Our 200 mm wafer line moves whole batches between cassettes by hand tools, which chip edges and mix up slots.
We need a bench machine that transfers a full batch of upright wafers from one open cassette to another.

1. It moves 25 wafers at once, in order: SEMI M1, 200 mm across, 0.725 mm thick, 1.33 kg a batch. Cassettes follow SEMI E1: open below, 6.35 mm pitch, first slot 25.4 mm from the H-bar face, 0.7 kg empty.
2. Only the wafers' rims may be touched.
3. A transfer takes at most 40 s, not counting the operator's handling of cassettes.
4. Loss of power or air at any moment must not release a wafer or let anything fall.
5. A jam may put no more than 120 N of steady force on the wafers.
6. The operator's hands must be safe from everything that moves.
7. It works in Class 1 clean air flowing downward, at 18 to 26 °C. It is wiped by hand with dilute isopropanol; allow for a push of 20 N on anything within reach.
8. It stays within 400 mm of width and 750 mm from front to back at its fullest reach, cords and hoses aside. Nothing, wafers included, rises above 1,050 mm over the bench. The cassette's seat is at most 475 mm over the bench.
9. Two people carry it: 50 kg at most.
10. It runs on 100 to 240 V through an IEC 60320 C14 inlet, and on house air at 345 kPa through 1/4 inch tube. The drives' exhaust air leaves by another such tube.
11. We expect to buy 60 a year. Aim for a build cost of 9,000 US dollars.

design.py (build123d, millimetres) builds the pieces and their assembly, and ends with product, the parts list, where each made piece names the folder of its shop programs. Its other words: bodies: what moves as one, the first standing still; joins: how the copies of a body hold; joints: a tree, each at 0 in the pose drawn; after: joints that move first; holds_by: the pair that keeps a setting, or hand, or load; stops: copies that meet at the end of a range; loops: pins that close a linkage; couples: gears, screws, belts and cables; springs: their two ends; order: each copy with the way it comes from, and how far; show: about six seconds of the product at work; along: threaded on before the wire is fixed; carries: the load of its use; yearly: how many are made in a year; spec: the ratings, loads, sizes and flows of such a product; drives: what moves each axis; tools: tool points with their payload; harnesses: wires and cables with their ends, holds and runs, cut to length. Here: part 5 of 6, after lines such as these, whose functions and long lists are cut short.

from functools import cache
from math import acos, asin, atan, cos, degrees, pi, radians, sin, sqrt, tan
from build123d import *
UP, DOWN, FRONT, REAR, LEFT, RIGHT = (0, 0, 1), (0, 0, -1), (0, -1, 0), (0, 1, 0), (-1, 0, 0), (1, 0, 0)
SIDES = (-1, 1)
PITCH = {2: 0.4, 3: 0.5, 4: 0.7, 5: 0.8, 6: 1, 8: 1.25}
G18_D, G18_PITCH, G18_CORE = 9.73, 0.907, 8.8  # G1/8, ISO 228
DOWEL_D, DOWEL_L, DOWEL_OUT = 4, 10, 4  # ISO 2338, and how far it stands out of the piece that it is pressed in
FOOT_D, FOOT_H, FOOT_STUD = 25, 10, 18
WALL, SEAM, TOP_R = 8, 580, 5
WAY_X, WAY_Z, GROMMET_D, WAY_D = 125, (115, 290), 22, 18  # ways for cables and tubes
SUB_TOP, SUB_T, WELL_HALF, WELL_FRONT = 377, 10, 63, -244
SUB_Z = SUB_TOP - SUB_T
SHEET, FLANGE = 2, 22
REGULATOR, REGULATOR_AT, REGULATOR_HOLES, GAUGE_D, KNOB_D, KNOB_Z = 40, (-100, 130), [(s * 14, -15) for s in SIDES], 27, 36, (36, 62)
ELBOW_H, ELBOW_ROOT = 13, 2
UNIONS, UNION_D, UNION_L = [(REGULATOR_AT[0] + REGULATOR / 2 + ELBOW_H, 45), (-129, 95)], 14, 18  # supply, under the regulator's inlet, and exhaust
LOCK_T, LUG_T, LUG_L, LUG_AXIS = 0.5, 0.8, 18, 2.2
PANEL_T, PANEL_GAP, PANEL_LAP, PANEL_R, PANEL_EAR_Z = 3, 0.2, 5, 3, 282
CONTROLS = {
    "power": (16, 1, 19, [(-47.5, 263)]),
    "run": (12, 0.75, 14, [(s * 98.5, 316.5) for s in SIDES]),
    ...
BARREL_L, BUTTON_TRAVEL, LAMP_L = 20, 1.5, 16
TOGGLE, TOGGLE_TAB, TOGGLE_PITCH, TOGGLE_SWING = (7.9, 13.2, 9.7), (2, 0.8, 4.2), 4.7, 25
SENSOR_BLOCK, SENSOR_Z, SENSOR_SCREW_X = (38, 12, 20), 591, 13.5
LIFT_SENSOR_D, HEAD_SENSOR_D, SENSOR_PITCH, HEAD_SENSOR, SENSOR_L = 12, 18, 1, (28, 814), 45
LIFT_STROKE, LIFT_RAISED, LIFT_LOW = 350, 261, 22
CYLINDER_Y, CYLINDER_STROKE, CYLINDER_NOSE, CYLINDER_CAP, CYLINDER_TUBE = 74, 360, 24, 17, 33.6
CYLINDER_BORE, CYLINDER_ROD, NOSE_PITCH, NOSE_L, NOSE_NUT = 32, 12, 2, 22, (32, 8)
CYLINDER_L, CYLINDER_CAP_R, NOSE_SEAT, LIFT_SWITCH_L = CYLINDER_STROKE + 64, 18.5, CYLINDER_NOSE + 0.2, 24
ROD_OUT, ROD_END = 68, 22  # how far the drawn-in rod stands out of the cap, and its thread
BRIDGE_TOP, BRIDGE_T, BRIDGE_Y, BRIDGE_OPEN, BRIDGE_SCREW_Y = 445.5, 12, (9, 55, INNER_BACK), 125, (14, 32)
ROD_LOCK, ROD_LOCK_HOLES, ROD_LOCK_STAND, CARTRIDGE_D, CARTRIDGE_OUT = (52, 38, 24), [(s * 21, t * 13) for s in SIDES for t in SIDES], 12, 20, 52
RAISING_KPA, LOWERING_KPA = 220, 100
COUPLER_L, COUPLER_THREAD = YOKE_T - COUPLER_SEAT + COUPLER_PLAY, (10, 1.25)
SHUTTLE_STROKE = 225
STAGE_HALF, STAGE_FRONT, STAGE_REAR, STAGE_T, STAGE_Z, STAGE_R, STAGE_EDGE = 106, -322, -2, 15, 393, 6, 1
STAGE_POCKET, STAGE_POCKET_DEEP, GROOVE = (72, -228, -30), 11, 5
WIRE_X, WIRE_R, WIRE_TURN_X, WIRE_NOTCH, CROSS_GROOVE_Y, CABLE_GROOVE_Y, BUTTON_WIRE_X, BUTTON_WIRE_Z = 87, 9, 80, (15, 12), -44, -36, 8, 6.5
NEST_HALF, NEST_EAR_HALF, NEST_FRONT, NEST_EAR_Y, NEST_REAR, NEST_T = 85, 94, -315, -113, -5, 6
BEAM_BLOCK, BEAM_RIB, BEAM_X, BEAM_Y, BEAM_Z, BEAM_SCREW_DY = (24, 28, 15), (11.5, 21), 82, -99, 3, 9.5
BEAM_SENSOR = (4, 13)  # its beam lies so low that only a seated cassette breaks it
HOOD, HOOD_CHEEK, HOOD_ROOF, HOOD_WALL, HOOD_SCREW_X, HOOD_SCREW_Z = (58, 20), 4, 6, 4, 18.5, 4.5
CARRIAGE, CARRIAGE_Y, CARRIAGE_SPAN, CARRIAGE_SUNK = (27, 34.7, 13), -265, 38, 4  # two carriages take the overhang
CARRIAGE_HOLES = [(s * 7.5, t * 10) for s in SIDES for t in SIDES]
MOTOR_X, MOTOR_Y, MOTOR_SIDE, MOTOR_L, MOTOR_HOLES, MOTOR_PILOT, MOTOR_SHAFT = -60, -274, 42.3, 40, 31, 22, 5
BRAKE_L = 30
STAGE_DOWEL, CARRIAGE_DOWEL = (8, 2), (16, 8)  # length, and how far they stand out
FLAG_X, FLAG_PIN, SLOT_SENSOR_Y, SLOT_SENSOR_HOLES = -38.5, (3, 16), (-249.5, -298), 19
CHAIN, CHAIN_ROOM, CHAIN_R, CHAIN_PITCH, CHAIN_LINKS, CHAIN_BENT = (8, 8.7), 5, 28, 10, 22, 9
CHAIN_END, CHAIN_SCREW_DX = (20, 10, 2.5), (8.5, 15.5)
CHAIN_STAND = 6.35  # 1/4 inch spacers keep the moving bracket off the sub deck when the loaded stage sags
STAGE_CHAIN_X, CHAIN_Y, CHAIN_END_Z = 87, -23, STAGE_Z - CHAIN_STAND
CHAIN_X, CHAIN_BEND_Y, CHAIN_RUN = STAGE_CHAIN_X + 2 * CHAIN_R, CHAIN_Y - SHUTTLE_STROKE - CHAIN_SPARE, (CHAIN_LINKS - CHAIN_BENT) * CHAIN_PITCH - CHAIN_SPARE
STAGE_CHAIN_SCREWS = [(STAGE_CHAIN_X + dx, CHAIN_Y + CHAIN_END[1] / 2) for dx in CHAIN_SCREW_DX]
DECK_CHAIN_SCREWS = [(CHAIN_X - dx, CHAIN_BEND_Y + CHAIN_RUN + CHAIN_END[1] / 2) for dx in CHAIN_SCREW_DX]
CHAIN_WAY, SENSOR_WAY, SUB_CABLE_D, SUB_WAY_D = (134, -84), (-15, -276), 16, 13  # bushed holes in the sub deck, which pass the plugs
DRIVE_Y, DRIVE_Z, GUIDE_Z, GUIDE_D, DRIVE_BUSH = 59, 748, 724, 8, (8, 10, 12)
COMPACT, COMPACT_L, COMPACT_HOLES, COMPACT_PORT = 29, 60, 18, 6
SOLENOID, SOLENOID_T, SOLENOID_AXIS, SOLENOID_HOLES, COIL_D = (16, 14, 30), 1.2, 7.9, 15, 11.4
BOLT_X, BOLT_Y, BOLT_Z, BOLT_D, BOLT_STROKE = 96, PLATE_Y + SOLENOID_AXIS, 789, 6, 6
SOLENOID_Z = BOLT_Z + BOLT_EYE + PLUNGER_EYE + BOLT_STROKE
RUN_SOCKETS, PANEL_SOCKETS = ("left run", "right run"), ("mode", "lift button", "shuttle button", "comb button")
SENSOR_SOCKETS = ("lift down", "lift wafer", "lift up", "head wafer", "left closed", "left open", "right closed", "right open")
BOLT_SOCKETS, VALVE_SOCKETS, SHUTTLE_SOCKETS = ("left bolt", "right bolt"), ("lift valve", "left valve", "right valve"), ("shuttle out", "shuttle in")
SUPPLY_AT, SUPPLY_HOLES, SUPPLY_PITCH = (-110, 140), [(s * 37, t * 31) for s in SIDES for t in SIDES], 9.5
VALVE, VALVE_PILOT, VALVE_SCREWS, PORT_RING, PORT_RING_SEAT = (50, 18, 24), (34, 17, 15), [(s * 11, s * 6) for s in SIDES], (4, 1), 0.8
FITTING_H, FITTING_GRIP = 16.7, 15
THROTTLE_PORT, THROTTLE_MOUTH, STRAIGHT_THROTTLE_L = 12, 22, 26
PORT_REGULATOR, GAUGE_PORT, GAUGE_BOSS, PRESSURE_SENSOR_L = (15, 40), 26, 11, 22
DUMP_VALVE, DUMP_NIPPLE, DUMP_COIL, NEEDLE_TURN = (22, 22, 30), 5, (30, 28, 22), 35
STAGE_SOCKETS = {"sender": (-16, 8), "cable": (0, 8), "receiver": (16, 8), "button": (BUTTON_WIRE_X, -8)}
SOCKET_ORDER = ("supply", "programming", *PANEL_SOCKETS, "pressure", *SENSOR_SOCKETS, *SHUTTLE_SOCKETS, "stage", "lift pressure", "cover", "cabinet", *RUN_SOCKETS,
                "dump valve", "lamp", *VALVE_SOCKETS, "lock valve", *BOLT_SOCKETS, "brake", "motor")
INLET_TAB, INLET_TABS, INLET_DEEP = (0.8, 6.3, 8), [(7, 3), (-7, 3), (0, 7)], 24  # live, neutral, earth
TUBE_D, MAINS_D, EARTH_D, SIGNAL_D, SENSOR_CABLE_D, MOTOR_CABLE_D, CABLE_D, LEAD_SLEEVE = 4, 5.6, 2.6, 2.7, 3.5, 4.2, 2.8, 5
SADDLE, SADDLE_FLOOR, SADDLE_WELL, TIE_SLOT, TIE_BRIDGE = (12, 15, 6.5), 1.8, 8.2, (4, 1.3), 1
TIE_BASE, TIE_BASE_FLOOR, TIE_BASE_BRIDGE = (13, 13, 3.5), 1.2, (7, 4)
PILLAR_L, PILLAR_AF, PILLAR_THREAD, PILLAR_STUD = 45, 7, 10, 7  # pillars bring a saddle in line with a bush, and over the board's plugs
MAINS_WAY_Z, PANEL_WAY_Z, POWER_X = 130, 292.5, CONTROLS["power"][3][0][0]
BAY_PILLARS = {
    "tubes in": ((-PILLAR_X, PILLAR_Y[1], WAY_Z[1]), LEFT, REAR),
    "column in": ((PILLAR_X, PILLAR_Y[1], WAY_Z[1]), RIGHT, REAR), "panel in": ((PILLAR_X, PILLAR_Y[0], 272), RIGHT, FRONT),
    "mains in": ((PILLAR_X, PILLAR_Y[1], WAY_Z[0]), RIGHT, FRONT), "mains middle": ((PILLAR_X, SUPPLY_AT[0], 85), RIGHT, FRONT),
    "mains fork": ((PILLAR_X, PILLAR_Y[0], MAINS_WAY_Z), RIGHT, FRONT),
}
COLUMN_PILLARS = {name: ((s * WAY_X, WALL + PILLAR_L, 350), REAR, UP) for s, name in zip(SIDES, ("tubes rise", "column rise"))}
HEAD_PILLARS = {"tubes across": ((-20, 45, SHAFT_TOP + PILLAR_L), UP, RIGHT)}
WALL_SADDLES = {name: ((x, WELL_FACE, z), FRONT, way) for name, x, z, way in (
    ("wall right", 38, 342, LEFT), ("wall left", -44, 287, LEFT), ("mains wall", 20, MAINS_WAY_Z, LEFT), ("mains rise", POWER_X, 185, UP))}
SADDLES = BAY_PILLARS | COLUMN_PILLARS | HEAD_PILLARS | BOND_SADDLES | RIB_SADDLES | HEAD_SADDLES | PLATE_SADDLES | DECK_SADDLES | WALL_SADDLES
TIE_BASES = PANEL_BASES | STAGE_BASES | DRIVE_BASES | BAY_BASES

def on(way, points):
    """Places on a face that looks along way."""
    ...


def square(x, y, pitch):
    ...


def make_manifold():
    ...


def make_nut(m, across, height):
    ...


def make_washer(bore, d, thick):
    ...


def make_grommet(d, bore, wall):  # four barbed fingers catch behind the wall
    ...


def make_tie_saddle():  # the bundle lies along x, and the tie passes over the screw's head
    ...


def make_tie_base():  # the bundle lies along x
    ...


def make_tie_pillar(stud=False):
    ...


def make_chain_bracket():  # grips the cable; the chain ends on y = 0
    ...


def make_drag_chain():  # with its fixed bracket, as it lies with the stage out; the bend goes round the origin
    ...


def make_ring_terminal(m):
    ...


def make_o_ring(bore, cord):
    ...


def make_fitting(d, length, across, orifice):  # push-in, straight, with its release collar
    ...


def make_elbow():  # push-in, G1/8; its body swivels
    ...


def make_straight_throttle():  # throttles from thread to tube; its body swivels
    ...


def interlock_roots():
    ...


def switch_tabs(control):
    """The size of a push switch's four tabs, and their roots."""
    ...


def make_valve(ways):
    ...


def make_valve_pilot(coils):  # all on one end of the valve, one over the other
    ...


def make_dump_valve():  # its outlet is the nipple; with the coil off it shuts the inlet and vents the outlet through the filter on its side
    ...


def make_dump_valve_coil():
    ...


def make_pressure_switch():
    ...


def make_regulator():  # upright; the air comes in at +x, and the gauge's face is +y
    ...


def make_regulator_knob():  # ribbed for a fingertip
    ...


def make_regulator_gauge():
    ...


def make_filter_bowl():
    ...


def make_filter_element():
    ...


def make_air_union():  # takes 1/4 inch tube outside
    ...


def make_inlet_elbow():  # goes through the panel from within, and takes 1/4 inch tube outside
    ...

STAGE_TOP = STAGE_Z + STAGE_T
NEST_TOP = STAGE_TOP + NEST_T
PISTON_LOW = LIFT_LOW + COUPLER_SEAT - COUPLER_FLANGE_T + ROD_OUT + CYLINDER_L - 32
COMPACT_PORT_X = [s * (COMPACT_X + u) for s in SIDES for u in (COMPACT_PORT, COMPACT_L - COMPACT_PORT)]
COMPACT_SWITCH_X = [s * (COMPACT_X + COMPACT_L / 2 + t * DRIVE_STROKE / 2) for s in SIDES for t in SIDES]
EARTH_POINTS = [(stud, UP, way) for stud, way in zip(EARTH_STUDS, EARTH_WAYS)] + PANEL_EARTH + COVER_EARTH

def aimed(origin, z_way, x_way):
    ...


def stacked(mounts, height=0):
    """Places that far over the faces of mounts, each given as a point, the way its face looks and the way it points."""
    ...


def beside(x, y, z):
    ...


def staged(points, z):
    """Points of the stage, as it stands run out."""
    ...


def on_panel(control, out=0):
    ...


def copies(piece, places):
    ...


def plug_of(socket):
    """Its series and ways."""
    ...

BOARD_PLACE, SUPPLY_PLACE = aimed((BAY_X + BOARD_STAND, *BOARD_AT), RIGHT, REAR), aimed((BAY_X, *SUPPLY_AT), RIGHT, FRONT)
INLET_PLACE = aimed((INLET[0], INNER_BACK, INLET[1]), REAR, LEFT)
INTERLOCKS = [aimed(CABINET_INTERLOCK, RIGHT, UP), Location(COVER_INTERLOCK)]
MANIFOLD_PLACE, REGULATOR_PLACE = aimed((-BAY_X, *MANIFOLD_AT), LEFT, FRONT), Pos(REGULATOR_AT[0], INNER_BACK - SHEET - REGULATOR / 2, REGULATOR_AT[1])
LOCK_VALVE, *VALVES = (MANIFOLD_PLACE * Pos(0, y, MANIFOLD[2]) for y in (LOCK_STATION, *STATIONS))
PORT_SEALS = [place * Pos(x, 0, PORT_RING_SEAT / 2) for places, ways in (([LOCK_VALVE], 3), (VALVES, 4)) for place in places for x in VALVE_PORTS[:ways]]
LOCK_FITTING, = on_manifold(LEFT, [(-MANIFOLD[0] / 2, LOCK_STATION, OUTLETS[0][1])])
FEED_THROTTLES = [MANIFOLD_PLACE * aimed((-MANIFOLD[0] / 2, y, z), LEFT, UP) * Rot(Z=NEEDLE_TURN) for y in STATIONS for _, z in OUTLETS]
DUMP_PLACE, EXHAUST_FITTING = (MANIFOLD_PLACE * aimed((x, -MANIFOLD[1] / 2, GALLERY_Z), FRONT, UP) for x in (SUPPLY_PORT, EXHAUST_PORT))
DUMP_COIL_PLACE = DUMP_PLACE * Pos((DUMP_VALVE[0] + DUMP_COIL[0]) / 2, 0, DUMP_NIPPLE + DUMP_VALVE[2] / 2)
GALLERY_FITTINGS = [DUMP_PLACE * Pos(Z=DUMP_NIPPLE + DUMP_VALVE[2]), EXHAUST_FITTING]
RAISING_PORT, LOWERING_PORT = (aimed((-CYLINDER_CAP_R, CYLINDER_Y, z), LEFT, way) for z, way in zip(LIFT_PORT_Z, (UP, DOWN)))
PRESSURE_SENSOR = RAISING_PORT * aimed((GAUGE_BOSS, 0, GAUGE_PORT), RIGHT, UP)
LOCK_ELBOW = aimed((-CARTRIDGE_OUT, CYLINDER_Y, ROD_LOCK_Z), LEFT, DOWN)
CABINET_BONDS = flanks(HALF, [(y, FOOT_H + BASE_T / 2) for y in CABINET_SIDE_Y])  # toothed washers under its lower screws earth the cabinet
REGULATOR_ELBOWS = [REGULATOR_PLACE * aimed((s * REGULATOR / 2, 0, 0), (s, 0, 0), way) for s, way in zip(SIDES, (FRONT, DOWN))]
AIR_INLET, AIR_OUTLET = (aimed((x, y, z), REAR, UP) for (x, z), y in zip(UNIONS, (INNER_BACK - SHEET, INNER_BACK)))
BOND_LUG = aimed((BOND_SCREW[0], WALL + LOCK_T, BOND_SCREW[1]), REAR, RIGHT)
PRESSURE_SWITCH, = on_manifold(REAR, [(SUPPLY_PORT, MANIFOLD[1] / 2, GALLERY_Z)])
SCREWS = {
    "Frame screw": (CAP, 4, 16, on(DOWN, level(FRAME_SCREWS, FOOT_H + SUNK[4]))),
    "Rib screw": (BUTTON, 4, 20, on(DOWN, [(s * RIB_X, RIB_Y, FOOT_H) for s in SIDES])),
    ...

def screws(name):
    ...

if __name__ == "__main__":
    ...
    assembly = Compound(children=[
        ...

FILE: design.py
        *copies(make_washer(3.2, 6, LOCK_T), [BOND_LUG * Pos(Z=-LOCK_T), *CABINET_BONDS]),  # Bond washer
        BOND_LUG * make_ring_terminal(3),  # Bond terminal-1
        BOND_LUG * Pos(Z=LUG_T) * make_nut(3, 5.5, 2.4),  # Bond nut-1
        *copies(make_grommet(GROMMET_D, WAY_D, WALL), on(REAR, [(s * WAY_X, WALL, z) for s in SIDES for z in WAY_Z])),  # Grommet
        *copies(make_grommet(GROMMET_D, WAY_D, BRIDGE_T), beside(WAY_X, CYLINDER_Y, BRIDGE_TOP)),  # Bridge grommet
        Location((*SENSOR_WAY, SUB_TOP)) * make_grommet(SUB_CABLE_D, SUB_WAY_D, SUB_T),  # Deck grommet-1
        Location((*CHAIN_WAY, SUB_TOP)) * make_grommet(GROMMET_D, WAY_D, SUB_T),  # Chain grommet-1
        *copies(make_tie_saddle(), stacked(SADDLES.values())),  # Tie saddle
        *copies(make_tie_base(), stacked(TIE_BASES.values())),  # Tie base
        *copies(make_tie_pillar(), stacked(BAY_PILLARS.values(), -PILLAR_L)),  # Tie pillar
        *copies(make_tie_pillar(stud=True), stacked((COLUMN_PILLARS | HEAD_PILLARS).values(), -PILLAR_L)),  # Stud pillar
        *copies(make_nut(4, 7, 3.2), stacked(WALL_SADDLES.values(), -SHEET - 3.2)),  # Tie nut
        Location((CHAIN_X - CHAIN_R, CHAIN_BEND_Y, SUB_TOP)) * make_drag_chain(),  # Drag chain-1
        aimed((STAGE_CHAIN_X, CHAIN_Y - SHUTTLE_STROKE, CHAIN_END_Z), DOWN, LEFT) * make_chain_bracket(),  # Drag chain bracket-1

        *copies(make_washer(3.2, 6, CHAIN_STAND), on(UP, staged(STAGE_CHAIN_SCREWS, CHAIN_END_Z))),  # Bracket spacer
        MANIFOLD_PLACE * make_manifold(),  # Manifold-1
        LOCK_VALVE * make_valve(3),  # Lock valve-1
        LOCK_VALVE * make_valve_pilot(1),  # Lock valve coil-1
        VALVES[0] * make_valve(4),  # Lift valve-1
        VALVES[0] * make_valve_pilot(2),  # Lift valve coils-1
        *copies(make_valve(4), VALVES[1:]),  # Retainer valve
        *copies(make_valve_pilot(2), VALVES[1:]),  # Retainer valve coils
        *copies(make_o_ring(*PORT_RING), PORT_SEALS),  # Port seal
        LOCK_FITTING * make_fitting(5, 4, 10, 2.5),  # Lock fitting-1
        *copies(make_straight_throttle(), FEED_THROTTLES),  # Feed throttle
        DUMP_PLACE * make_dump_valve(),  # Dump valve-1
        DUMP_COIL_PLACE * make_dump_valve_coil(),  # Dump valve coil-1
        *copies(make_fitting(G18_D, 6, 13, 3), GALLERY_FITTINGS),  # Supply fitting
        *copies(make_elbow(), REGULATOR_ELBOWS),  # Regulator elbow
        PRESSURE_SWITCH * make_pressure_switch(),  # Pressure switch-1
        REGULATOR_PLACE * make_regulator(),  # Regulator-1
        REGULATOR_PLACE * make_regulator_knob(),  # Regulator knob-1
        REGULATOR_PLACE * aimed((0, REGULATOR / 2, 0), REAR, UP) * make_regulator_gauge(),  # Regulator gauge-1
        REGULATOR_PLACE * Pos(Z=-REGULATOR / 2) * make_filter_bowl(),  # Filter bowl-1
        REGULATOR_PLACE * Pos(Z=-REGULATOR / 2) * make_filter_element(),  # Filter element-1
        AIR_INLET * make_inlet_elbow(),  # Air inlet elbow-1
        AIR_INLET * Pos(Z=SHEET) * make_nut(UNION_D, 17, 4),  # Elbow nut-1
        AIR_OUTLET * make_air_union(),  # Air union-1
        AIR_OUTLET * Pos(Z=-SHEET - 4) * make_nut(UNION_D, 17, 4),  # Union nut-1

        *screws("Frame screw"),  # Frame screw
        *screws("Rib screw"),  # Rib screw
        *screws("Post screw"),  # Post screw
        *screws("Shaft screw"),  # Shaft screw
        *screws("Rod screw"),  # Rod screw
        *screws("Lower bulkhead screw"),  # Lower bulkhead screw
        *screws("Upper bulkhead screw"),  # Upper bulkhead screw
        *screws("Sub deck screw"),  # Sub deck screw
        *screws("Deck screw"),  # Deck screw
        *screws("Spacer screw"),  # Spacer screw
        *screws("Partition screw"),  # Partition screw
        *screws("Well wall screw"),  # Well wall screw
        *screws("Service screw"),  # Service screw
        *screws("Cabinet front screw"),  # Cabinet front screw
        *screws("Cabinet side screw"),  # Cabinet side screw
        *screws("Panel screw"),  # Panel screw
        *screws("Cover screw"),  # Cover screw
        *screws("Back screw"),  # Back screw
        *screws("Ear screw"),  # Ear screw
        *screws("Corner screw"),  # Corner screw
        *screws("Pivot screw"),  # Pivot screw
        *screws("Shield screw"),  # Shield screw
        *screws("Sensor block screw"),  # Sensor block screw
        *screws("Low stop screw"),  # Low stop screw
        *screws("High stop screw"),  # High stop screw
        *screws("Bridge screw"),  # Bridge screw
        *screws("Rod lock screw"),  # Rod lock screw
        *screws("Yoke screw"),  # Yoke screw
        *screws("Fork screw"),  # Fork screw
        *screws("Lift comb screw"),  # Lift comb screw
        *screws("Rail screw"),  # Rail screw
        *screws("Strip screw"),  # Strip screw
        *screws("Dog screw"),  # Dog screw
        *screws("Nest screw"),  # Nest screw
        *screws("Nest bar screw"),  # Nest bar screw
        *screws("Nest rail screw"),  # Nest rail screw
        *screws("Beam block screw"),  # Beam block screw
        *screws("Cassette stop screw"),  # Cassette stop screw
        *screws("Hood screw"),  # Hood screw
        *screws("Stage button screw"),  # Stage button screw
        *screws("Carriage screw"),  # Carriage screw
        *screws("Motor screw"),  # Motor screw
        *screws("Pinion screw"),  # Pinion screw
        *screws("Roller block screw"),  # Roller block screw
        *screws("Buffer screw"),  # Buffer screw
        *screws("Slot sensor screw"),  # Slot sensor screw
        *screws("Bearing block screw"),  # Bearing block screw
        *screws("Retainer comb screw"),  # Retainer comb screw
        *screws("Carriage plate screw"),  # Carriage plate screw
        *screws("End block screw"),  # End block screw
        *screws("Cylinder screw"),  # Cylinder screw
        *screws("Drive screw"),  # Drive screw
        *screws("Drive shaft screw"),  # Drive shaft screw
        *screws("Solenoid screw"),  # Solenoid screw
        *screws("Bolt guide screw"),  # Bolt guide screw
        *screws("Interlock screw"),  # Interlock screw
        *screws("Valve screw"),  # Valve screw
        *screws("Air unit screw"),  # Air unit screw
        *screws("Supply screw"),  # Supply screw
        *screws("Pillar screw"),  # Pillar screw
        *screws("Board screw"),  # Board screw
        *screws("Earth screw"),  # Earth screw
        *screws("Bond screw"),  # Bond screw
        *screws("Stage board screw"),  # Stage board screw
        *screws("Tie screw"),  # Tie screw
        *screws("Tie pillar screw"),  # Tie pillar screw
        *screws("Stage bracket screw"),  # Stage bracket screw
        *screws("Deck bracket screw"),  # Deck bracket screw
        *screws("Guard screw"),  # Guard screw
        *screws("Neck screw"),  # Neck screw
    ])


# Harnesses and air tubes
# A run names its ends and holds in turn; a number is the free length to the next, and a point is where the fitter leads it.
# The plug of a socket is "<socket> plug", and the unit at the other end of its lead has the socket's name.

HOOKUP, FINE, MAINS_CORE, EARTH_WIRE, SUPPLY_WIRE = "AWG24", "AWG26 PTFE", "0.75 mm2", "1 mm2 green-yellow", "AWG18"  # the finest bears the board's 2 A fuse
MAINS_AMPS, SUPPLY_AMPS, MOTOR_AMPS, MAGNET_AMPS, DUMP_AMPS, COIL_AMPS, RELAY_AMPS, SENSOR_AMPS, INPUT_AMPS = 1, 1.2, 1.2, 0.21, 0.13, 0.04, 0.05, 0.02, 0.001
COLOURS = {2: ("brown", "blue"), 3: ("brown", "black", "blue"), 4: ("brown", "black", "white", "blue")}  # from pin 1; the sensors' by IEC 60947-5-2
CONTACTS = {"ZE": {"amps": 2, "mm2": 0.22}}  # JST SZE-002T, AWG28 to 24
MARKED = "a printed sleeve behind the plug gives its socket's number, and its branch is cut to that socket"
# The looms are laid in the open frame once the service panel is in; the control panel then goes on in front of them. The stage is wired on the bench
FRAME_OPEN, PANEL_ON, STAGE_OPEN = "Earth screw-1", "Panel screw-4", "Stage bracket screw-2"


def net_of(name):
    return name.upper().replace(" ", "_")


# Each socket's current, and its nets from pin 1
CIRCUITS = {
    **{name: (INPUT_AMPS, "+24V", net_of(name)) for name in (*PANEL_SOCKETS, "pressure", "button")},
    **{name: (SENSOR_AMPS, "+24V", net_of(name), "GND") for name in (*SENSOR_SOCKETS, *SHUTTLE_SOCKETS, "lift pressure")},
    **{name: (MAGNET_AMPS, "MOTION", net_of(name)) for name in (*BOLT_SOCKETS, "brake")},
    "left run": (RELAY_AMPS, "COVERS_ON", "LEFT_RUN", "COVERS_ON", "LEFT_FREE"), "right run": (RELAY_AMPS, "COVERS_ON", "RIGHT_RUN", "LEFT_FREE", "BOTH_FREE"),
    "cover": (RELAY_AMPS, "+24V", "REAR_ON"), "cabinet": (RELAY_AMPS, "REAR_ON", "COVERS_ON"),
    "lift valve": (COIL_AMPS, "RAISE", "MOTION", "LOWER"), "left valve": (COIL_AMPS, "LEFT_IN", "MOTION", "LEFT_OUT"), "right valve": (COIL_AMPS, "RIGHT_IN", "MOTION", "RIGHT_OUT"),
    "lock valve": (COIL_AMPS, "MOTION", "LOCK"), "dump valve": (DUMP_AMPS, "MOTION", "GND"), "lamp": (SENSOR_AMPS, "+24V", "LAMP"),
    "motor": (MOTOR_AMPS, "B2", "B1", "A1", "A2"), "supply": (SUPPLY_AMPS, "VIN", "GND"),
    "stage": (2 * SENSOR_AMPS, "+24V", "BEAM", "STAGE_BUTTON>BUTTON", "GND"), "sender": (SENSOR_AMPS, "+24V", "GND"), "receiver": (SENSOR_AMPS, "+24V", "BEAM", "GND"),
}


def xyz(point):
    return [round(v, 2) for v in point]


def spot(place, *point):
    """A point of a unit that stands at place."""
    return xyz((place * Pos(*point)).position)


def end(copy, by, at, out, **more):
    return {"on": copy, "by": by, "at": xyz(at), "out": xyz(out), **more}


def terminals(copy, by, points, out, **more):
    """An end whose wires go to a tab, lug or screw each, numbered from 1."""
    return end(copy, by, [sum(axis) / len(points) for axis in zip(*points)], out, pins={str(n): xyz(point) for n, point in enumerate(points, 1)}, **more)


def board_plugs(*sockets, **more):
    return {f"{name} plug": {"board": "Control board-1", "ref": f"J{SOCKET_ORDER.index(name) + 1}", "keyed": MARKED, **CONTACTS.get(plug_of(name)[0], {}), **more} for name in sockets}


def stage_plug(socket):
    """Its contacts pass the bushes and the chain bare, and are then pushed into the housing."""
    return {f"{socket} plug": {"board": "Stage board-1", "ref": f"J{list(STAGE_SOCKETS).index(socket) + 1}", "out": REAR if STAGE_SOCKETS[socket][1] > 0 else FRONT, "fitted_in_place": True}}


def interlock_ends(socket, n, **more):
    return {f"{socket} {tab}": end(f"Interlock switch-{n}", "spade 4.8", (INTERLOCKS[n - 1] * root).position, (INTERLOCKS[n - 1] * root).z_axis.direction, **more)
            for tab, root in zip(("common", "contact"), interlock_roots())}


def interlock_wires(socket):
    amps, *nets = CIRCUITS[socket]
    return [[net, f"{socket} plug.{n}", f"{socket} {tab}.1", f"{HOOKUP} PTFE blue", amps] for n, (net, tab) in enumerate(zip(nets, ("common", "contact")), 1)]


def supply_screws(*numbers):
    """Forks under the supply's screws: live, neutral, earth, 0 V and 24 V, counted from 0."""
    return terminals("Power supply-1", "fork M3", [spot(SUPPLY_PLACE, 40, SUPPLY_PITCH * (0.5 - k), 17) for k in numbers], FRONT, row=RIGHT)


def mount_of(tie):
    return f"Tie saddle-{list(SADDLES).index(tie) + 1}" if tie in SADDLES else f"Tie base-{list(TIE_BASES).index(tie) + 1}"


def ties(bundles, **more):
    """A cable tie at each of these tie points, round a bundle that is so far across."""
    holds = {}
    for name, d in bundles.items():
        mount, high = (SADDLES[name], SADDLE[2]) if name in SADDLES else (TIE_BASES[name], TIE_BASE[2])
        holds[name] = {"tie": mount_of(name), "at": spot(aimed(*mount), 0, 0, high + d / 2), "along": mount[2], **more}
    return holds


def fan(hold, lengths):
    """The branches from a hold to the plugs of these sockets."""
    return [[f"{socket} plug", length, hold] for socket, length in lengths.items()]


def wires(socket, size, *colours):
    amps, *nets = CIRCUITS[socket]
    return [[net, f"{socket} plug.{n}", f"{socket}.{n}", f"{size} {colour}", amps] for n, (net, colour) in enumerate(zip(nets, colours or COLOURS[len(nets)]), 1)]


def cable(socket, d=SIGNAL_D, kind="0.14 cable", to=None):
    amps, *nets = CIRCUITS[socket]
    return {"kind": f"{len(nets)}x{kind}", "d": d, "from": f"{socket} plug", "to": to or socket,
            "cores": [[net, str(n), str(n), colour, amps] for n, (net, colour) in enumerate(zip(nets, COLOURS[len(nets)]), 1)]}


def mains_harness():
    """Two sheathed cables, low in the electric bay and up the well's wall: from the inlet to the power switch, and from there to the supply."""
    poles = (("L", "brown"), ("N", "blue"))
    lower_left, upper_left, lower_right, upper_right = (spot(*on_panel("power"), *root) for root in switch_tabs("power")[1])
    return {
        "name": "Mains", "after": FRAME_OPEN,
        "ends": {"inlet": terminals("Mains inlet-1", "spade 6.3", [spot(INLET_PLACE, *tab, -INLET_DEEP) for tab in INLET_TABS[:2]], FRONT),
                 "switch in": terminals("Power switch-1", "spade 2.8", [lower_left, lower_right], REAR),
                 "switch out": terminals("Power switch-1", "spade 2.8", [upper_left, upper_right], REAR),
                 "supply": supply_screws(0, 1),
                 **{f"{name} strip": {"by": "strip", "at": at, "along": way} for name, at, way in (
                     ("inlet", (122, 26, WAY_Z[0]), REAR), ("switch in", (POWER_X, -261, 230), UP), ("switch out", (POWER_X, -255, 230), UP), ("supply", (124, -200, 132), REAR))}},
        "holds": ties({"mains in": MAINS_D, "mains middle": MAINS_D, "mains fork": 2 * MAINS_D, "mains wall": 2 * MAINS_D}) | ties({"mains rise": 2 * MAINS_D}, after=PANEL_ON),
        "runs": [["inlet", 42, "inlet strip"], ["inlet strip", 48, "mains in", 96, "mains middle", 128, "mains fork", 125, "mains wall", 100, "mains rise"],
                 ["mains rise", 45.5, "switch in strip"], ["switch in strip", 38, "switch in"], ["mains rise", 45.5, "switch out strip"], ["switch out strip", 47, "switch out"],
                 ["mains fork", 25.3, "supply strip"], ["supply strip", 62, "supply"]],
        "cables": [{"kind": "2x0.75 cable", "d": MAINS_D, "from": f"{start} strip", "to": f"{stop} strip",
                    "cores": [[pole + side, str(n), str(n), colour, MAINS_AMPS] for n, (pole, colour) in enumerate(poles, 1)]}
                   for start, stop, side in (("inlet", "switch in", ""), ("switch out", "supply", "_ON"))],
        "wires": [[pole + side, f"{name} strip.{n}", f"{name}.{n}", f"{MAINS_CORE} {colour}", MAINS_AMPS]
                  for name, side in (("inlet", ""), ("switch in", ""), ("switch out", "_ON"), ("supply", "_ON")) for n, (pole, colour) in enumerate(poles, 1)],
    }


def earth_leads():
    """Each has a screw of its own in the base."""
    def lug(stud, copy, m, place):
        return end(stud, f"ring M{m}", spot(place, LUG_L, 0, LUG_AXIS), place.x_axis.direction, drawn=copy)

    def earth_lug(stud, n):
        return lug(stud, f"Earth terminal-{n}", 4, stacked(EARTH_POINTS, LOCK_T)[n - 1])

    def lead(name, n, far, *way):
        return {"name": f"{name} earth", "after": f"Earth screw-{n}", "ends": {"base": earth_lug(f"Earth screw-{n}", n), name.lower(): far},
                "holds": ties({tie: EARTH_D for tie in way if isinstance(tie, str)}), "runs": [["base", *way, name.lower()]], "wires": [["PE", "base.1", f"{name.lower()}.1", EARTH_WIRE]]}

    return [
        lead("Inlet", 1, end("Mains inlet-1", "spade 6.3", spot(INLET_PLACE, *INLET_TABS[2], -INLET_DEEP), FRONT), 150, (90, 58, 45), (93, 58, 110), (100, 48, 130)),
        lead("Supply", 2, supply_screws(2), 95, "earth rise", 75),
        lead("Bulkhead", 3, lug("Bond screw-1", "Bond terminal-1", 3, BOND_LUG), 142, "bond low", 141, "bond high", 138),
        lead("Panel", 4, earth_lug("Earth stud-1", 6), 210),  # untied, so that it follows the panel
        lead("Cover", 5, earth_lug("Cover earth stud-1", 7), 60, "rib foot", 270, (130, 50, 150), (122, 78, 230), (96, 90, 250)),  # the cover comes 130 off before this is taut
    ]


def supply_harness():
    return {"name": "24 V", "after": FRAME_OPEN, "ends": {**board_plugs("supply"), "supply": supply_screws(4, 3)},
            "runs": [{"via": ["supply plug", 85, "supply"], "cover": "twisted"}], "wires": wires("supply", SUPPLY_WIRE, "red", "black")}


def panel_harness():
    """Soldered, sleeved and tied to the panel on the bench. A loop lets the panel come 80 forward while it is plugged."""
    def button(control, n):
        """A run button has both its contacts wired, the others only the one that closes."""
        size, roots = switch_tabs(control)
        tips = [spot(on_panel(control)[n - 1], x, y, z - size[2]) for x, y, z in (roots if control == "run" else roots[::3])]
        return terminals(f"{control.title()} switch-{n}", "solder", tips, REAR)

    return {
        "name": "Panel", "after": "Mode nut-1",
        "ends": {**board_plugs(*RUN_SOCKETS, "lamp", *PANEL_SOCKETS, "cabinet", after=PANEL_ON), **interlock_ends("cabinet", 1, after=PANEL_ON),
                 **{name: button("run", n) for n, name in enumerate(RUN_SOCKETS, 1)}, **{name: button("manual", n) for n, name in enumerate(PANEL_SOCKETS[1:], 1)},
                 "mode": terminals("Mode switch-1", "solder", [spot(*on_panel("mode", -PANEL_T), 0, y, -TOGGLE[2] - TOGGLE_TAB[2]) for y in (0, TOGGLE_PITCH)], REAR),
                 "lamp": end("Lamp-1", "lead", spot(*on_panel("lamp"), 0, 0, -LAMP_L), REAR, row=RIGHT, pitch=2)},
        "holds": {**ties({"panel in": 8}, after=PANEL_ON), **ties({"panel foot": 8, "panel right": 3.4, "panel middle": 4.1, "panel left": 3.4})},
        "runs": [*fan("panel in", {"left run": 60, "right run": 56, "lamp": 53, "mode": 50, "lift button": 50, "shuttle button": 53, "comb button": 56, "cabinet": 65}),
                 ["panel in", 95, "cabinet common"], ["panel in", 85, (103, -280, 262), "cabinet contact"],
                 {"via": ["panel in", 205, (108, -258, 262), (80, -268, 205), (48, -283, 186), "panel foot"], "cover": "braid"},
                 ["panel foot", 80, "lift button"], ["panel foot", 68, "shuttle button"], ["panel foot", 58, "comb button"], ["panel foot", 75, "mode"],
                 ["panel foot", 92, "panel right", 55, "right run"], ["panel foot", 88, "panel middle", 77, "panel left", 54, "left run"], ["panel middle", 50, "lamp"]],
        "wires": [*[wire for name in RUN_SOCKETS for wire in wires(name, HOOKUP, "red", "white", "grey", "violet")], *wires("lamp", HOOKUP, "red", "black"),
                  *[wire for name in PANEL_SOCKETS for wire in wires(name, HOOKUP, "red", "white")], *interlock_wires("cabinet")],
    }


def deck_harness():
    """The units' own cables: under the sub deck to the shuttle's sensors, and across the well's wall to the air bay."""
    def pilot(copy, place, coils):
        return end(copy, "lead", spot(place, VALVE[0] / 2 + VALVE_PILOT[0] + LEAD_SLEEVE, 0, coils * VALVE_PILOT[2] / 2), FRONT)

    units = {
        **{name: end(f"Slot sensor-{n}", "lead", (FLAG_X + 6.5, y, SUB_TOP + 7.5), RIGHT) for n, (name, y) in enumerate(zip(SHUTTLE_SOCKETS, SLOT_SENSOR_Y), 1)},
        **{name: pilot(copy, place, 2) for name, copy, place in zip(VALVE_SOCKETS, ("Lift valve coils-1", "Retainer valve coils-1", "Retainer valve coils-2"), VALVES)},
        "lock valve": pilot("Lock valve coil-1", LOCK_VALVE, 1),
        "dump valve": end("Dump valve coil-1", "lead", spot(DUMP_COIL_PLACE, DUMP_COIL[0] / 3, -DUMP_COIL[1] / 2 - LEAD_SLEEVE), FRONT),
        "pressure": end("Pressure switch-1", "lead", PRESSURE_SWITCH.position + (0, -8.5, 25), FRONT),
    }
    x, y = SENSOR_WAY
    return {
        "name": "Deck", "after": FRAME_OPEN, "ends": board_plugs(*units) | units,
        "holds": ties({"deck rear": 5.6, "deck front": 9.2, "wall right": 8, "wall left": 8, "sensor fork": 2 * SIGNAL_D}),
        "runs": [*fan("deck rear", {"dump valve": 75, "shuttle out": 80, "shuttle in": 90}),
                 *fan("deck front", {"pressure": 80, "lift valve": 88, "left valve": 96, "right valve": 105, "lock valve": 115}),
                 {"via": ["deck rear", 86, "deck front", 90, "wall right", 108, "wall left"], "cover": "ties"},
                 ["deck front", 130, "sensor fork", 80, (x, y + 2, SUB_TOP), "shuttle out"], ["sensor fork", 75, (x, y - 2, SUB_TOP), "shuttle in"],
                 ["wall left", 110, "pressure"], ["wall left", 85, "right valve"], ["wall left", 85, "left valve"],
                 ["wall left", 90, "lift valve"], ["wall left", 95, "lock valve"], ["wall left", 148, "dump valve"]],
        "cables": [cable(name) for name in units],
    }


def motor_harness():
    """On tie points of its own, apart from the signals."""
    x = MOTOR_X + MOTOR_SIDE / 2
    return {
        "name": "Motor", "after": FRAME_OPEN,
        "ends": {**board_plugs("motor", "brake"), "motor": end("Shuttle motor-1", "lead", (x, MOTOR_Y, SUB_Z - MOTOR_L + 5), RIGHT),
                 "brake": end("Shuttle brake-1", "lead", (x, MOTOR_Y, SUB_Z - MOTOR_L - BRAKE_L / 3), RIGHT)},
        "holds": ties(dict.fromkeys(("motor rear", "motor middle", "motor front"), MOTOR_CABLE_D + SIGNAL_D)),
        "runs": [*fan("motor rear", {"motor": 90, "brake": 125}), ["motor rear", 76, "motor middle", 130, (105, -275, 357), "motor front", 90, "motor"], ["motor front", 95, "brake"]],
        "cables": [cable("motor", MOTOR_CABLE_D, "0.22 cable"), cable("brake")],
    }


def column_harness():
    """Through bulkhead and bridge, up the right rib and across the front of the carriage plate, through whose notch it reaches the drives."""
    switch_x = CYLINDER_TUBE / 2 + 3.5
    sensors = {
        "lift down": end("Lift switch-1", "lead", (switch_x, CYLINDER_Y, PISTON_LOW + LIFT_SWITCH_L / 2), UP),
        "lift up": end("Lift switch-2", "lead", (switch_x, CYLINDER_Y, PISTON_LOW + LIFT_STROKE - LIFT_SWITCH_L / 2), DOWN),
        "lift pressure": end("Lift pressure sensor-1", "lead", spot(PRESSURE_SENSOR, 0, 0, PRESSURE_SENSOR_L), UP),
        **{name: end(f"Retainer switch-{n}", "lead", (x, DRIVE_Y, DRIVE_Z + COMPACT / 2), UP) for n, (name, x) in enumerate(zip(SENSOR_SOCKETS[4:], COMPACT_SWITCH_X), 1)},
    }
    barrels = {"lift wafer": end("Lift sensor-1", "lead", (0, SENSOR_L - SENSOR_BLOCK[1] - 1, SENSOR_Z), REAR),
               "head wafer": end("Head sensor-1", "lead", (HEAD_SENSOR[0], SENSOR_L - 2, HEAD_SENSOR[1]), REAR)}
    bolts = {name: end(f"Solenoid coil-{n}", "lead", (s * (BOLT_X - COIL_D / 2), BOLT_Y, SOLENOID_Z), (-s, 0, 0), row=UP, pitch=2) for n, (s, name) in enumerate(zip(SIDES, BOLT_SOCKETS), 1)}
    return {
        "name": "Column", "after": FRAME_OPEN, "ends": board_plugs(*sensors, *barrels, *bolts, "cover") | sensors | barrels | bolts | interlock_ends("cover", 2),
        "holds": {**ties({"column in": 11.2, "column rise": 11.2, "rib low": 11, "rib middle": 9, "rib high": 9, "plate right": 9, "plate middle": 5.4,
                          "head top": SENSOR_CABLE_D + SIGNAL_D, "head left": SIGNAL_D, "head right": SIGNAL_D}),
                  "cover fork": {"at": (WAY_X, CYLINDER_Y, BRIDGE_TOP + 12), "along": UP}},
        "runs": [*fan("column in", {"cover": 75, "lift down": 56, "lift wafer": 55, "lift up": 55, "head wafer": 57, "left closed": 60, "left open": 65,
                                    "right closed": 70, "right open": 80, "left bolt": 84, "right bolt": 90, "lift pressure": 105}),
                 {"via": ["column in", 120, (WAY_X, WALL, WAY_Z[1]), "column rise", 110, "cover fork", 115, "rib low", 86, "rib middle", 81, "rib high", 62, "plate right", 99, "plate middle"],
                  "cover": "ties"},
                 ["cover fork", 48, "cover contact"], ["cover fork", 95, (100, 64, 466), (65, 60, 453), "cover common"],
                 ["rib low", 105, (105, 40, 586), "head top", 66, (16, 51, 590), "lift wafer"], ["head top", 120, (10, 49, 602), (-22, 56, 600), "head left", 88, "lift pressure"],
                 ["rib low", 150, (105, 52, 592), (55, 60, 598), "head right", 84, "lift down"],
                 ["plate right", 84, (66, 36, 782), "right open"], ["plate right", 95, (52, 36, 782), "right closed"],
                 ["plate right", 130, (40, 36, 788), "lift up"], ["plate right", 128, (60, 36, 798), (48, 60, 812), "head wafer"],
                 ["plate middle", 85, (-36, 36, 782), "left closed"], ["plate middle", 100, (-54, 36, 782), "left open"],
                 {"via": ["plate right", 120, (64, 30, 805), (62, 46, 822), "right bolt"], "cover": "sleeve"}, {"via": ["plate middle", 125, (-50, 38, 808), "left bolt"], "cover": "sleeve"}],
        "cables": [*[cable(name) for name in sensors], *[cable(name, SENSOR_CABLE_D) for name in barrels]],
        "wires": [*[wire for name in bolts for wire in wires(name, HOOKUP, "red", "black")], *interlock_wires("cover")],
    }


def stage_harnesses():
    """The rolling cable, which both chain brackets grip, and the leads in the stage's pocket and grooves."""
    groove_z, chain_z, grip_y = STAGE_TOP - GROOVE / 2, CHAIN_END_Z - CHAIN[1] / 2, CHAIN_Y + CHAIN_END[1] / 2
    rolling = {
        "name": "Stage", "after": STAGE_OPEN, "ends": board_plugs("stage", after="Deck bracket screw-2") | stage_plug("cable"),
        "holds": {**ties({"cable tie": CABLE_D}),
                  "moving bracket": {"by": "Drag chain bracket-1", "at": (STAGE_CHAIN_X, grip_y - SHUTTLE_STROKE, chain_z), "along": FRONT},
                  "fixed bracket": {"by": "Drag chain-1", "at": (CHAIN_X, DECK_CHAIN_SCREWS[0][1], SUB_TOP + CHAIN[1] / 2), "along": FRONT}},
        "runs": [["cable plug", 21, "cable tie", 147, *staged([(20, CABLE_GROOVE_Y), (68, CABLE_GROOVE_Y), (WIRE_TURN_X, -20)], groove_z),
                  *staged([(83.5, -6)], STAGE_Z + 1), *staged([(STAGE_CHAIN_X, -11)], chain_z), "moving bracket"],
                 {"via": ["moving bracket", 228, "fixed bracket"], "chain": True, "in": "Drag chain-1"},
                 ["fixed bracket", 130, (*CHAIN_WAY, SUB_Z), "stage plug"]],
        "cables": [cable("stage", CABLE_D, "0.14 robot cable", "cable plug")],
    }
    button = {
        "name": "Stage button", "after": STAGE_OPEN, "holds": ties({"button tie": 1.7}),
        "ends": stage_plug("button") | {"button": end("Stage switch-1", "lead", *staged([(BUTTON_WIRE_X, STAGE_FRONT - HOOD_WALL)], STAGE_Z + BUTTON_WIRE_Z), REAR, row=RIGHT, pitch=1)},
        "runs": [["button plug", 85, "button tie", 150, "button"]], "wires": wires("button", FINE, "brown", "white"),
    }
    beam = [{  # plugged and tied with the nest held over the stage, and laid into its groove as the nest comes down
        "name": f"Beam {name}", "after": STAGE_OPEN, "holds": ties({f"{name} tie": 1.8}),
        "ends": stage_plug(name) | {name: end(f"Cassette sensor-{n}", "lead", *staged([(s * (BEAM_X - BEAM_BLOCK[0] / 2 + BEAM_SENSOR[1]), BEAM_Y)], NEST_TOP + BEAM_Z), (s, 0, 0), row=REAR, pitch=1)},
        "runs": [[f"{name} plug", 22, f"{name} tie", 145, *staged([(s * 34, CROSS_GROOVE_Y), (s * 78, CROSS_GROOVE_Y), (s * WIRE_X, -53), (s * WIRE_X, BEAM_Y + 6)], groove_z),
                  *staged([(s * (WIRE_X + 1), BEAM_Y)], STAGE_TOP + NEST_T / 2), name]],
        "wires": wires(name, FINE),
    } for n, (s, name) in enumerate(zip(SIDES, ("sender", "receiver")), 1)]
    return [rolling, button, *beam]

def air_tubes():
    """Supply and exhaust through the lower way; the seven working tubes in a bundle through the upper way, and all but the rod lock's on through the bridge. Both drives are piped alike."""
    def mouth(copy, place, height):
        return end(copy, "fitting", spot(place, 0, 0, height), place.z_axis.direction)

    def elbow(copy, place, z=ELBOW_H):
        return mouth(copy, place * aimed((ELBOW_ROOT, 0, z), RIGHT, UP), FITTING_H)

    def tube(start, stop):
        return {"kind": "PU hose 4x2.5", "d": TUBE_D, "from": start, "to": stop}

    def single(name, start, stop, *way):
        return {"name": name, "after": FRAME_OPEN, "ends": {"in": start, "out": stop}, "runs": [["in", *way, "out"]], "cables": [tube("in", "out")]}

    ports = {
        **{name: mouth(f"{name.title()} regulator-1", place * aimed((0, 0, THROTTLE_PORT), RIGHT, UP), THROTTLE_MOUTH) for name, place in (("lowering", LOWERING_PORT), ("raising", RAISING_PORT))},
        **{name: end(f"Retainer throttle-{n}", "fitting", (x, DRIVE_Y, DRIVE_Z - COMPACT / 2 - STRAIGHT_THROTTLE_L), DOWN)
           for n, (name, x) in enumerate(zip(("left opening", "left closing", "right opening", "right closing"), COMPACT_PORT_X), 1)},
    }
    outlets = {f"{name} valve": mouth(f"Feed throttle-{n}", place, STRAIGHT_THROTTLE_L) for n, (name, place) in enumerate(zip(ports, FEED_THROTTLES), 1)}
    working = {
        "name": "Working air", "after": FRAME_OPEN,
        "ends": ports | outlets | {"lock": elbow("Lock elbow-1", LOCK_ELBOW), "lock valve": mouth("Lock fitting-1", LOCK_FITTING, FITTING_H)},
        "holds": {**ties({"tubes in": 12.7, "tubes rise": 11.8, "tubes head": 10.7, "tubes across": 2 * TUBE_D, "riser": TUBE_D}),
                  "lock fork": {"at": (-WAY_X, 20, WAY_Z[1]), "along": REAR}, "raising fork": {"at": (-WAY_X, CYLINDER_Y, BRIDGE_TOP + 25), "along": UP}},
        "runs": [["lock valve", 132, "tubes in"], ["lowering valve", 116, "tubes in"], ["raising valve", 108, "tubes in"], ["left opening valve", 111, "tubes in"],
                 ["left closing valve", 103, "tubes in"], ["right opening valve", 111, "tubes in"], ["right closing valve", 103, "tubes in"],
                 ["tubes in", 42.3, "lock fork"], {"via": ["lock fork", 84, "tubes rise", 123, "raising fork", 125, "tubes head"], "cover": "ties"},
                 ["lock fork", 140, "lock"], ["raising fork", 150, (-65, 84, 525), "raising"], ["tubes head", 146, "left opening"], ["tubes head", 141, "left closing"],
                 ["tubes head", 90, "tubes across", 110, "right opening"], ["tubes across", 145, "right closing"], ["tubes head", 181, "riser", 98, "lowering"]],
        "cables": [tube(f"{name} valve", name) for name in (*ports, "lock")],
    }
    return [
        single("Raw air", elbow("Air inlet elbow-1", AIR_INLET, -REGULATOR / 2), elbow("Regulator elbow-2", REGULATOR_ELBOWS[1]), 48),
        single("Supply air", elbow("Regulator elbow-1", REGULATOR_ELBOWS[0]), mouth("Supply fitting-1", GALLERY_FITTINGS[0], FITTING_H), 285, (-WAY_X - 3, WALL / 2, WAY_Z[0] + 2)),
        single("Exhaust air", mouth("Supply fitting-2", GALLERY_FITTINGS[1], FITTING_H), end("Air union-1", "fitting", spot(AIR_OUTLET, 0, 0, -UNION_L), FRONT), 295, (3 - WAY_X, WALL / 2, WAY_Z[0] - 2)),
        working,
    ]


HARNESSES = [mains_harness(), *earth_leads(), supply_harness(), panel_harness(), deck_harness(), motor_harness(), column_harness(), *stage_harnesses(), *air_tubes()]


# The product

BLACK, NATURAL, ALUMINIUM, SHEET_ALUMINIUM = "#1c1c1e anodised aluminium", "anodised aluminium", "aluminium 6061-T6", "aluminium 5052-H32"
MADE = [
    (ALUMINIUM, BLACK, ["Base plate", "Lower bulkhead", "Upper bulkhead", "Sub deck", "Left deck", "Right deck", "Deck spacer", "Stage plate", "Nest plate",
                        "Front bar", "Left side bar", "Right side bar", "Sensor block", "Yoke", "Lift block", "Lift arm", "Nest bar", "Nest rail",
                        "Beam block", "Cassette stop", "Button hood", "Stage dog", "Roller block", "Carriage pad", "Retainer bar", "Bearing block", "Pinion"]),
    (ALUMINIUM, NATURAL, ["Rib", "Post", "Shaft head", "Cylinder bridge", "Carriage plate", "Lever", "Inner block", "Outer block",
                          "Left drive block", "Right drive block", "Bolt guide"]),  # behind the covers, and so not dyed
    (ALUMINIUM, "aluminium", ["Manifold"]),
    (SHEET_ALUMINIUM, BLACK, ["Air partition", "Electric partition", "Well wall", "Left comb guard", "Right comb guard", "Control panel"]),
    (SHEET_ALUMINIUM, "aluminium", ["Service panel"]),  # bare, for its earth joint
    ("stainless steel 304", "brushed stainless steel", ["Cabinet", "Rear cover"]),
    ("stainless steel 303", "stainless steel", ["Standoff", "Rod coupler", "Rack", "Runner", "Retainer shaft", "Pivot pin", "Drive shaft", "Solenoid bolt"]),
    ("stainless steel 304", "stainless steel", ["Retainer spring"]),
    ("hardened shaft steel", "chrome", ["Guide shaft", "Guide rod"]),
    ("acetal (POM)", "black plastic", ["Fork", "Buffer"]),
    ("PEI", "#c8923a plastic", ["Lift comb", "Retainer comb"]),
    ("acrylic", "clear light blue", ["Shield"]),
    ("FR4", "green", ["Control board", "Stage board"]),
]


def thread(male, d, pitch, start, end):
    return {"male": male, "d": d, "pitch": pitch, "from": list(start), "to": list(end)}


def axial(male, d, pitch, z0, z1):
    return [thread(male, d, pitch, (0, 0, z0), (0, 0, z1))]


def tappings(m, points, z0, z1):
    return [thread(False, m, PITCH[m], (x, y, z0), (x, y, z1)) for x, y in points]


def unit(sold_as, *parts):
    """The pieces of one bought unit, each as (name, material, finish, grams) and its threads, if it has any."""
    return {name: {"bought": sold_as, "material": material, "finish": finish, "grams": grams, **({"threads": threads[0]} if threads else {})}
            for name, material, finish, grams, *threads in parts}


def panel_unit(sold_as, control, body, *moving, barrel=(0, -12)):
    d, pitch = CONTROLS[control][:2]
    return unit(sold_as, (*body, axial(True, d, pitch, *barrel)), (f"{control.title()} nut", "brass", "nickel", round(d / 12, 1), axial(False, d, pitch, 0, 2)), *moving)


PIECES = {
    **{name: {"folder": name.lower().replace(" ", "_"), "material": material, "finish": finish} for material, finish, names in MADE for name in names},
    **{name: {"bought": f"{standard} M{m}x{length}", "finish": "stainless steel"} for name, (standard, m, length, _) in SCREWS.items()},
    "Stop nut": {"bought": "ISO4035 M6"},
    "Rod nut": {"bought": "ISO4035 M10x1.25"},
    "Rod washer": {"bought": "ISO7089 M10"},
    "Solenoid washer": {"bought": "ISO7089 M3"},
    "Fork washer": {"bought": "ISO7089 M4"},
    "Port seal": {"bought": f"ORING {PORT_RING[0]}x{PORT_RING[1]}", "material": "rubber NBR", "finish": "black rubber"},
    "Bond nut": {"bought": "ISO4032 M3"},
    **{name: {"bought": "ISO4032 M4"} for name in ("Earth nut", "Tie nut")},
    **{f"{name} dowel": {"bought": f"ISO2338 {DOWEL_D}x{DOWEL_L}", "finish": "stainless steel"} for name in ("Base", "Rib", "Deck", "Yoke")},
    **{f"{name} dowel": {"bought": f"ISO2338 {DOWEL_D}x{length}", "finish": "stainless steel"} for name, (length, _) in (("Stage", STAGE_DOWEL), ("Carriage", CARRIAGE_DOWEL))},
    **unit("large plain washer ISO 7093 M3, 3.2 x 9 x 0.8, A2", ("Comb washer", "stainless steel", "stainless steel", 0.35)),
    **unit("weld stud M4 x 10, ISO 13918 PT, AlMg3", ("Earth stud", SHEET_ALUMINIUM, "aluminium", 0.3, axial(True, 4, PITCH[4], 2, 10))),
    **unit("weld stud M4 x 10, ISO 13918 PT, A2-50", ("Cover earth stud", "stainless steel 304", "stainless steel", 0.9, axial(True, 4, PITCH[4], 2, 10))),
    **unit("rod wiper 25 x 32 x 5/7, PU in a steel case", ("Shaft wiper", "rubber PU", "blue rubber", 4)),
    **unit("slotted spring pin ISO 8752 2 x 6, heavy duty, 2.82 kN", ("Link pin", "spring steel", "oiled spring steel", 0.09)),
    **unit("slotted spring pin ISO 8752 3 x 16, heavy duty, 6.32 kN", ("Flag pin", "spring steel", "oiled spring steel", 0.53)),
    **unit("slotted spring pin ISO 8752 3 x 20, heavy duty, 6.32 kN", ("Cross pin", "spring steel", "oiled spring steel", 0.66)),
    **unit("half-length grooved pin ISO 8741 5 x 20, stainless", ("Drive pin", "stainless steel", "stainless steel", 3)),
    **unit("half-length grooved pin ISO 8741 4 x 10, stainless", ("Nest dowel", "stainless steel", "stainless steel", 1)),
    **unit("toothed lock washer DIN 6798 A M4", ("Earth washer", "stainless steel", "stainless steel", 0.14)),
    **unit("toothed lock washer DIN 6798 J M4", ("Wall washer", "stainless steel", "stainless steel", 0.14)),  # cuts through the anodising, and so earths its wall
    **unit("toothed lock washer DIN 6798 A M3", ("Bond washer", "stainless steel", "stainless steel", 0.08)),
    **unit("rubber foot with stud 25 x 10, M6 x 18, 28 kg", ("Foot", "rubber", "black rubber", 4), ("Foot stud", "zinc steel", "zinc steel", 9.9, axial(True, 6, 1, 0, FOOT_STUD))),
    **unit("wrapped composite bush 25 x 28 x 25", ("Lift bush", "steel with PTFE lining", "tin-plated steel", 23.4)),
    **unit("wrapped composite bush 8 x 10 x 12", ("Drive bush", "steel with PTFE lining", "tin-plated steel", 2.5)),
    **unit("wrapped composite bush 6 x 8 x 10", ("Bolt bush", "steel with PTFE lining", "tin-plated steel", 1.6)),
    **unit("flanged plain bush 10 x 12 x 10, flange 18, plastic", ("Rear bush", "filled pa6", "dark grey plastic", 0.7)),
    **unit("flanged plain bush 8 x 10 x 10, flange 15, plastic", ("Front bush", "filled pa6", "dark grey plastic", 0.6)),
    **unit("round air cylinder 32 x 360, magnetic piston, cushioned, plain rear cap, rod 18 longer, 482 N at 6 bar",
           ("Lift cylinder", "stainless steel 304 and aluminium", "aluminium", 440,
            axial(True, CYLINDER_NOSE, NOSE_PITCH, 0, NOSE_L) + [thread(False, G18_D, G18_PITCH, (0, CYLINDER_CAP_R, z), (0, CYLINDER_CAP_R - 5.5, z)) for z in (-CYLINDER_CAP / 2, CYLINDER_CAP / 2 - CYLINDER_L)]),
           ("Lift cylinder rod", "stainless steel", "chrome", 456, axial(True, *COUPLER_THREAD, ROD_OUT - ROD_END, ROD_OUT))),
    **unit("clamping unit for a 12 rod, spring-applied, holds 600 N both ways, frees at 300 kPa, G1/8",
           ("Rod lock", "aluminium and steel", "aluminium", 160, [thread(False, G18_D, G18_PITCH, (-CARTRIDGE_OUT, 0, 0), (8 - CARTRIDGE_OUT, 0, 0))])),
    **unit("cylinder nose nut M24 x 2", ("Nose nut", "zinc steel", "zinc steel", 30, axial(False, CYLINDER_NOSE, NOSE_PITCH, 0, NOSE_NUT[1]))),
    **unit("short-stroke air cylinder, bore 16, stroke 25, M4 in the rod, with two magnetic switches PNP 24 V",
           ("Retainer cylinder", "aluminium", "aluminium", 97, [thread(False, 5, 0.8, (0, -COMPACT / 2, z), (0, -10, z)) for z in (COMPACT_PORT, COMPACT_L - COMPACT_PORT)]),
           ("Retainer cylinder rod", "stainless steel", "stainless steel", 19.8, axial(False, 4, 0.7, 0, -10)), ("Retainer switch", "pa6", "black plastic", 2)),
    **unit(f"pressure regulator fitting G1/8 with meter-out return and M5 gauge port, set to {RAISING_KPA} kPa, 4 mm tube",
           ("Raising regulator", "brass", "nickel", 48, axial(True, G18_D, G18_PITCH, 0, -5) + [thread(False, 5, PITCH[5], *[(GAUGE_BOSS - deep, 0, GAUGE_PORT) for deep in (0, 5)])])),
    **unit(f"pressure regulator fitting G1/8 with meter-out return, set to {LOWERING_KPA} kPa, 4 mm tube", ("Lowering regulator", "brass", "nickel", 45, axial(True, G18_D, G18_PITCH, 0, -5))),
    **unit("pressure sensor M5, 0 to 1 MPa, 24 V, output 1 to 5 V, with lead", ("Lift pressure sensor", "stainless steel and pbt", "black plastic", 5, axial(True, 5, PITCH[5], 0, -4))),
    **unit("meter-out flow control fitting M5, straight, 4 mm tube", ("Retainer throttle", "brass", "nickel", 9, axial(True, 5, 0.8, 0, -3.5))),
    **unit("one-way flow control fitting M5 for a valve's outlet, straight, 4 mm tube", ("Feed throttle", "brass", "nickel", 9, axial(True, 5, 0.8, 0, -3.5))),
    **unit("magnetic cylinder sensor PNP 24 V on a clip for a 32 bore, with lead", ("Lift switch", "pa6", "black plastic", 4), ("Switch clip", "pa6", "black plastic", 0.7)),
    **unit("profile rail and carriage miniature 12, standard, 300 long, 2.84 kN", ("Stage rail", "bearing steel", "ground steel", 195),
           ("Stage carriage", "bearing steel", "ground steel", 34, tappings(3, CARRIAGE_HOLES, CARRIAGE[2], CARRIAGE[2] - 3.5))),  # ordered with two carriages
    **unit("hybrid stepper motor, NEMA 17 flange, 40 long, D shaft 5, 0.42 N m, 24 V 1.2 A, with backlash-free power-off brake 0.4 N m, 24 V 5 W, and cables",
           ("Shuttle motor", "laminated steel", "black paint", 220, tappings(3, square(0, 0, MOTOR_HOLES), 0, -4.5)),
           ("Shuttle motor shaft", "stainless steel 303", "ground steel", 60), ("Shuttle brake", "steel and copper", "black paint", 170)),
    **unit("cam follower 10 x 7, M3 stud, sealed", ("Roller stud", "stainless steel", "ground steel", 2, axial(True, 3, 0.5, 0, -9)), ("Roller", "stainless steel", "ground steel", 2.5)),
    **unit("open-frame pull solenoid 24 V, 5 W, 25 % duty, 30 x 16 x 14, with return spring and flying leads",
           ("Solenoid", "zinc steel", "zinc steel", 10.4,
            [thread(False, 3, PITCH[3], *[(0, y - SOLENOID_AXIS, t * SOLENOID_HOLES / 2) for y in (0, SOLENOID_T)]) for t in SIDES]),
           ("Solenoid coil", "copper wire", "black tape", 14), ("Solenoid plunger", "nickel-plated steel", "steel", 6), ("Solenoid spring", "spring steel", "steel", 0.13)),
    **unit("snap-action microswitch V3, plunger, 5 A 250 V, tabs 4.8", ("Interlock switch", "pbt", "black plastic", 6.1), ("Interlock plunger", "pbt", "red plastic", 0.1)),
    **unit("slotted photo sensor, 5 mm gap, 24 V, with lead", ("Slot sensor", "pc", "black plastic", 2)),
    **unit("through-beam photo sensor head M4 x 13, 24 V, with flying leads", ("Cassette sensor", "stainless steel", "stainless steel", 1.2, axial(True, 4, PITCH[4], -1, -13))),
    **unit("diffuse photo sensor M12 x 45, PNP 24 V, with lead", ("Lift sensor", "pbt", "black plastic", 14, axial(True, LIFT_SENSOR_D, SENSOR_PITCH, -1, -40)),
           ("Lift sensor nut", "brass", "nickel", 4, axial(False, LIFT_SENSOR_D, SENSOR_PITCH, 0, 4))),
    **unit("diffuse photo sensor M18 x 45, PNP 24 V, with lead", ("Head sensor", "pbt", "#4a1512 plastic", 22, axial(True, HEAD_SENSOR_D, SENSOR_PITCH, -2, -40)),
           ("Head sensor nut", "brass", "nickel", 8, axial(False, HEAD_SENSOR_D, SENSOR_PITCH, 0, 4))),
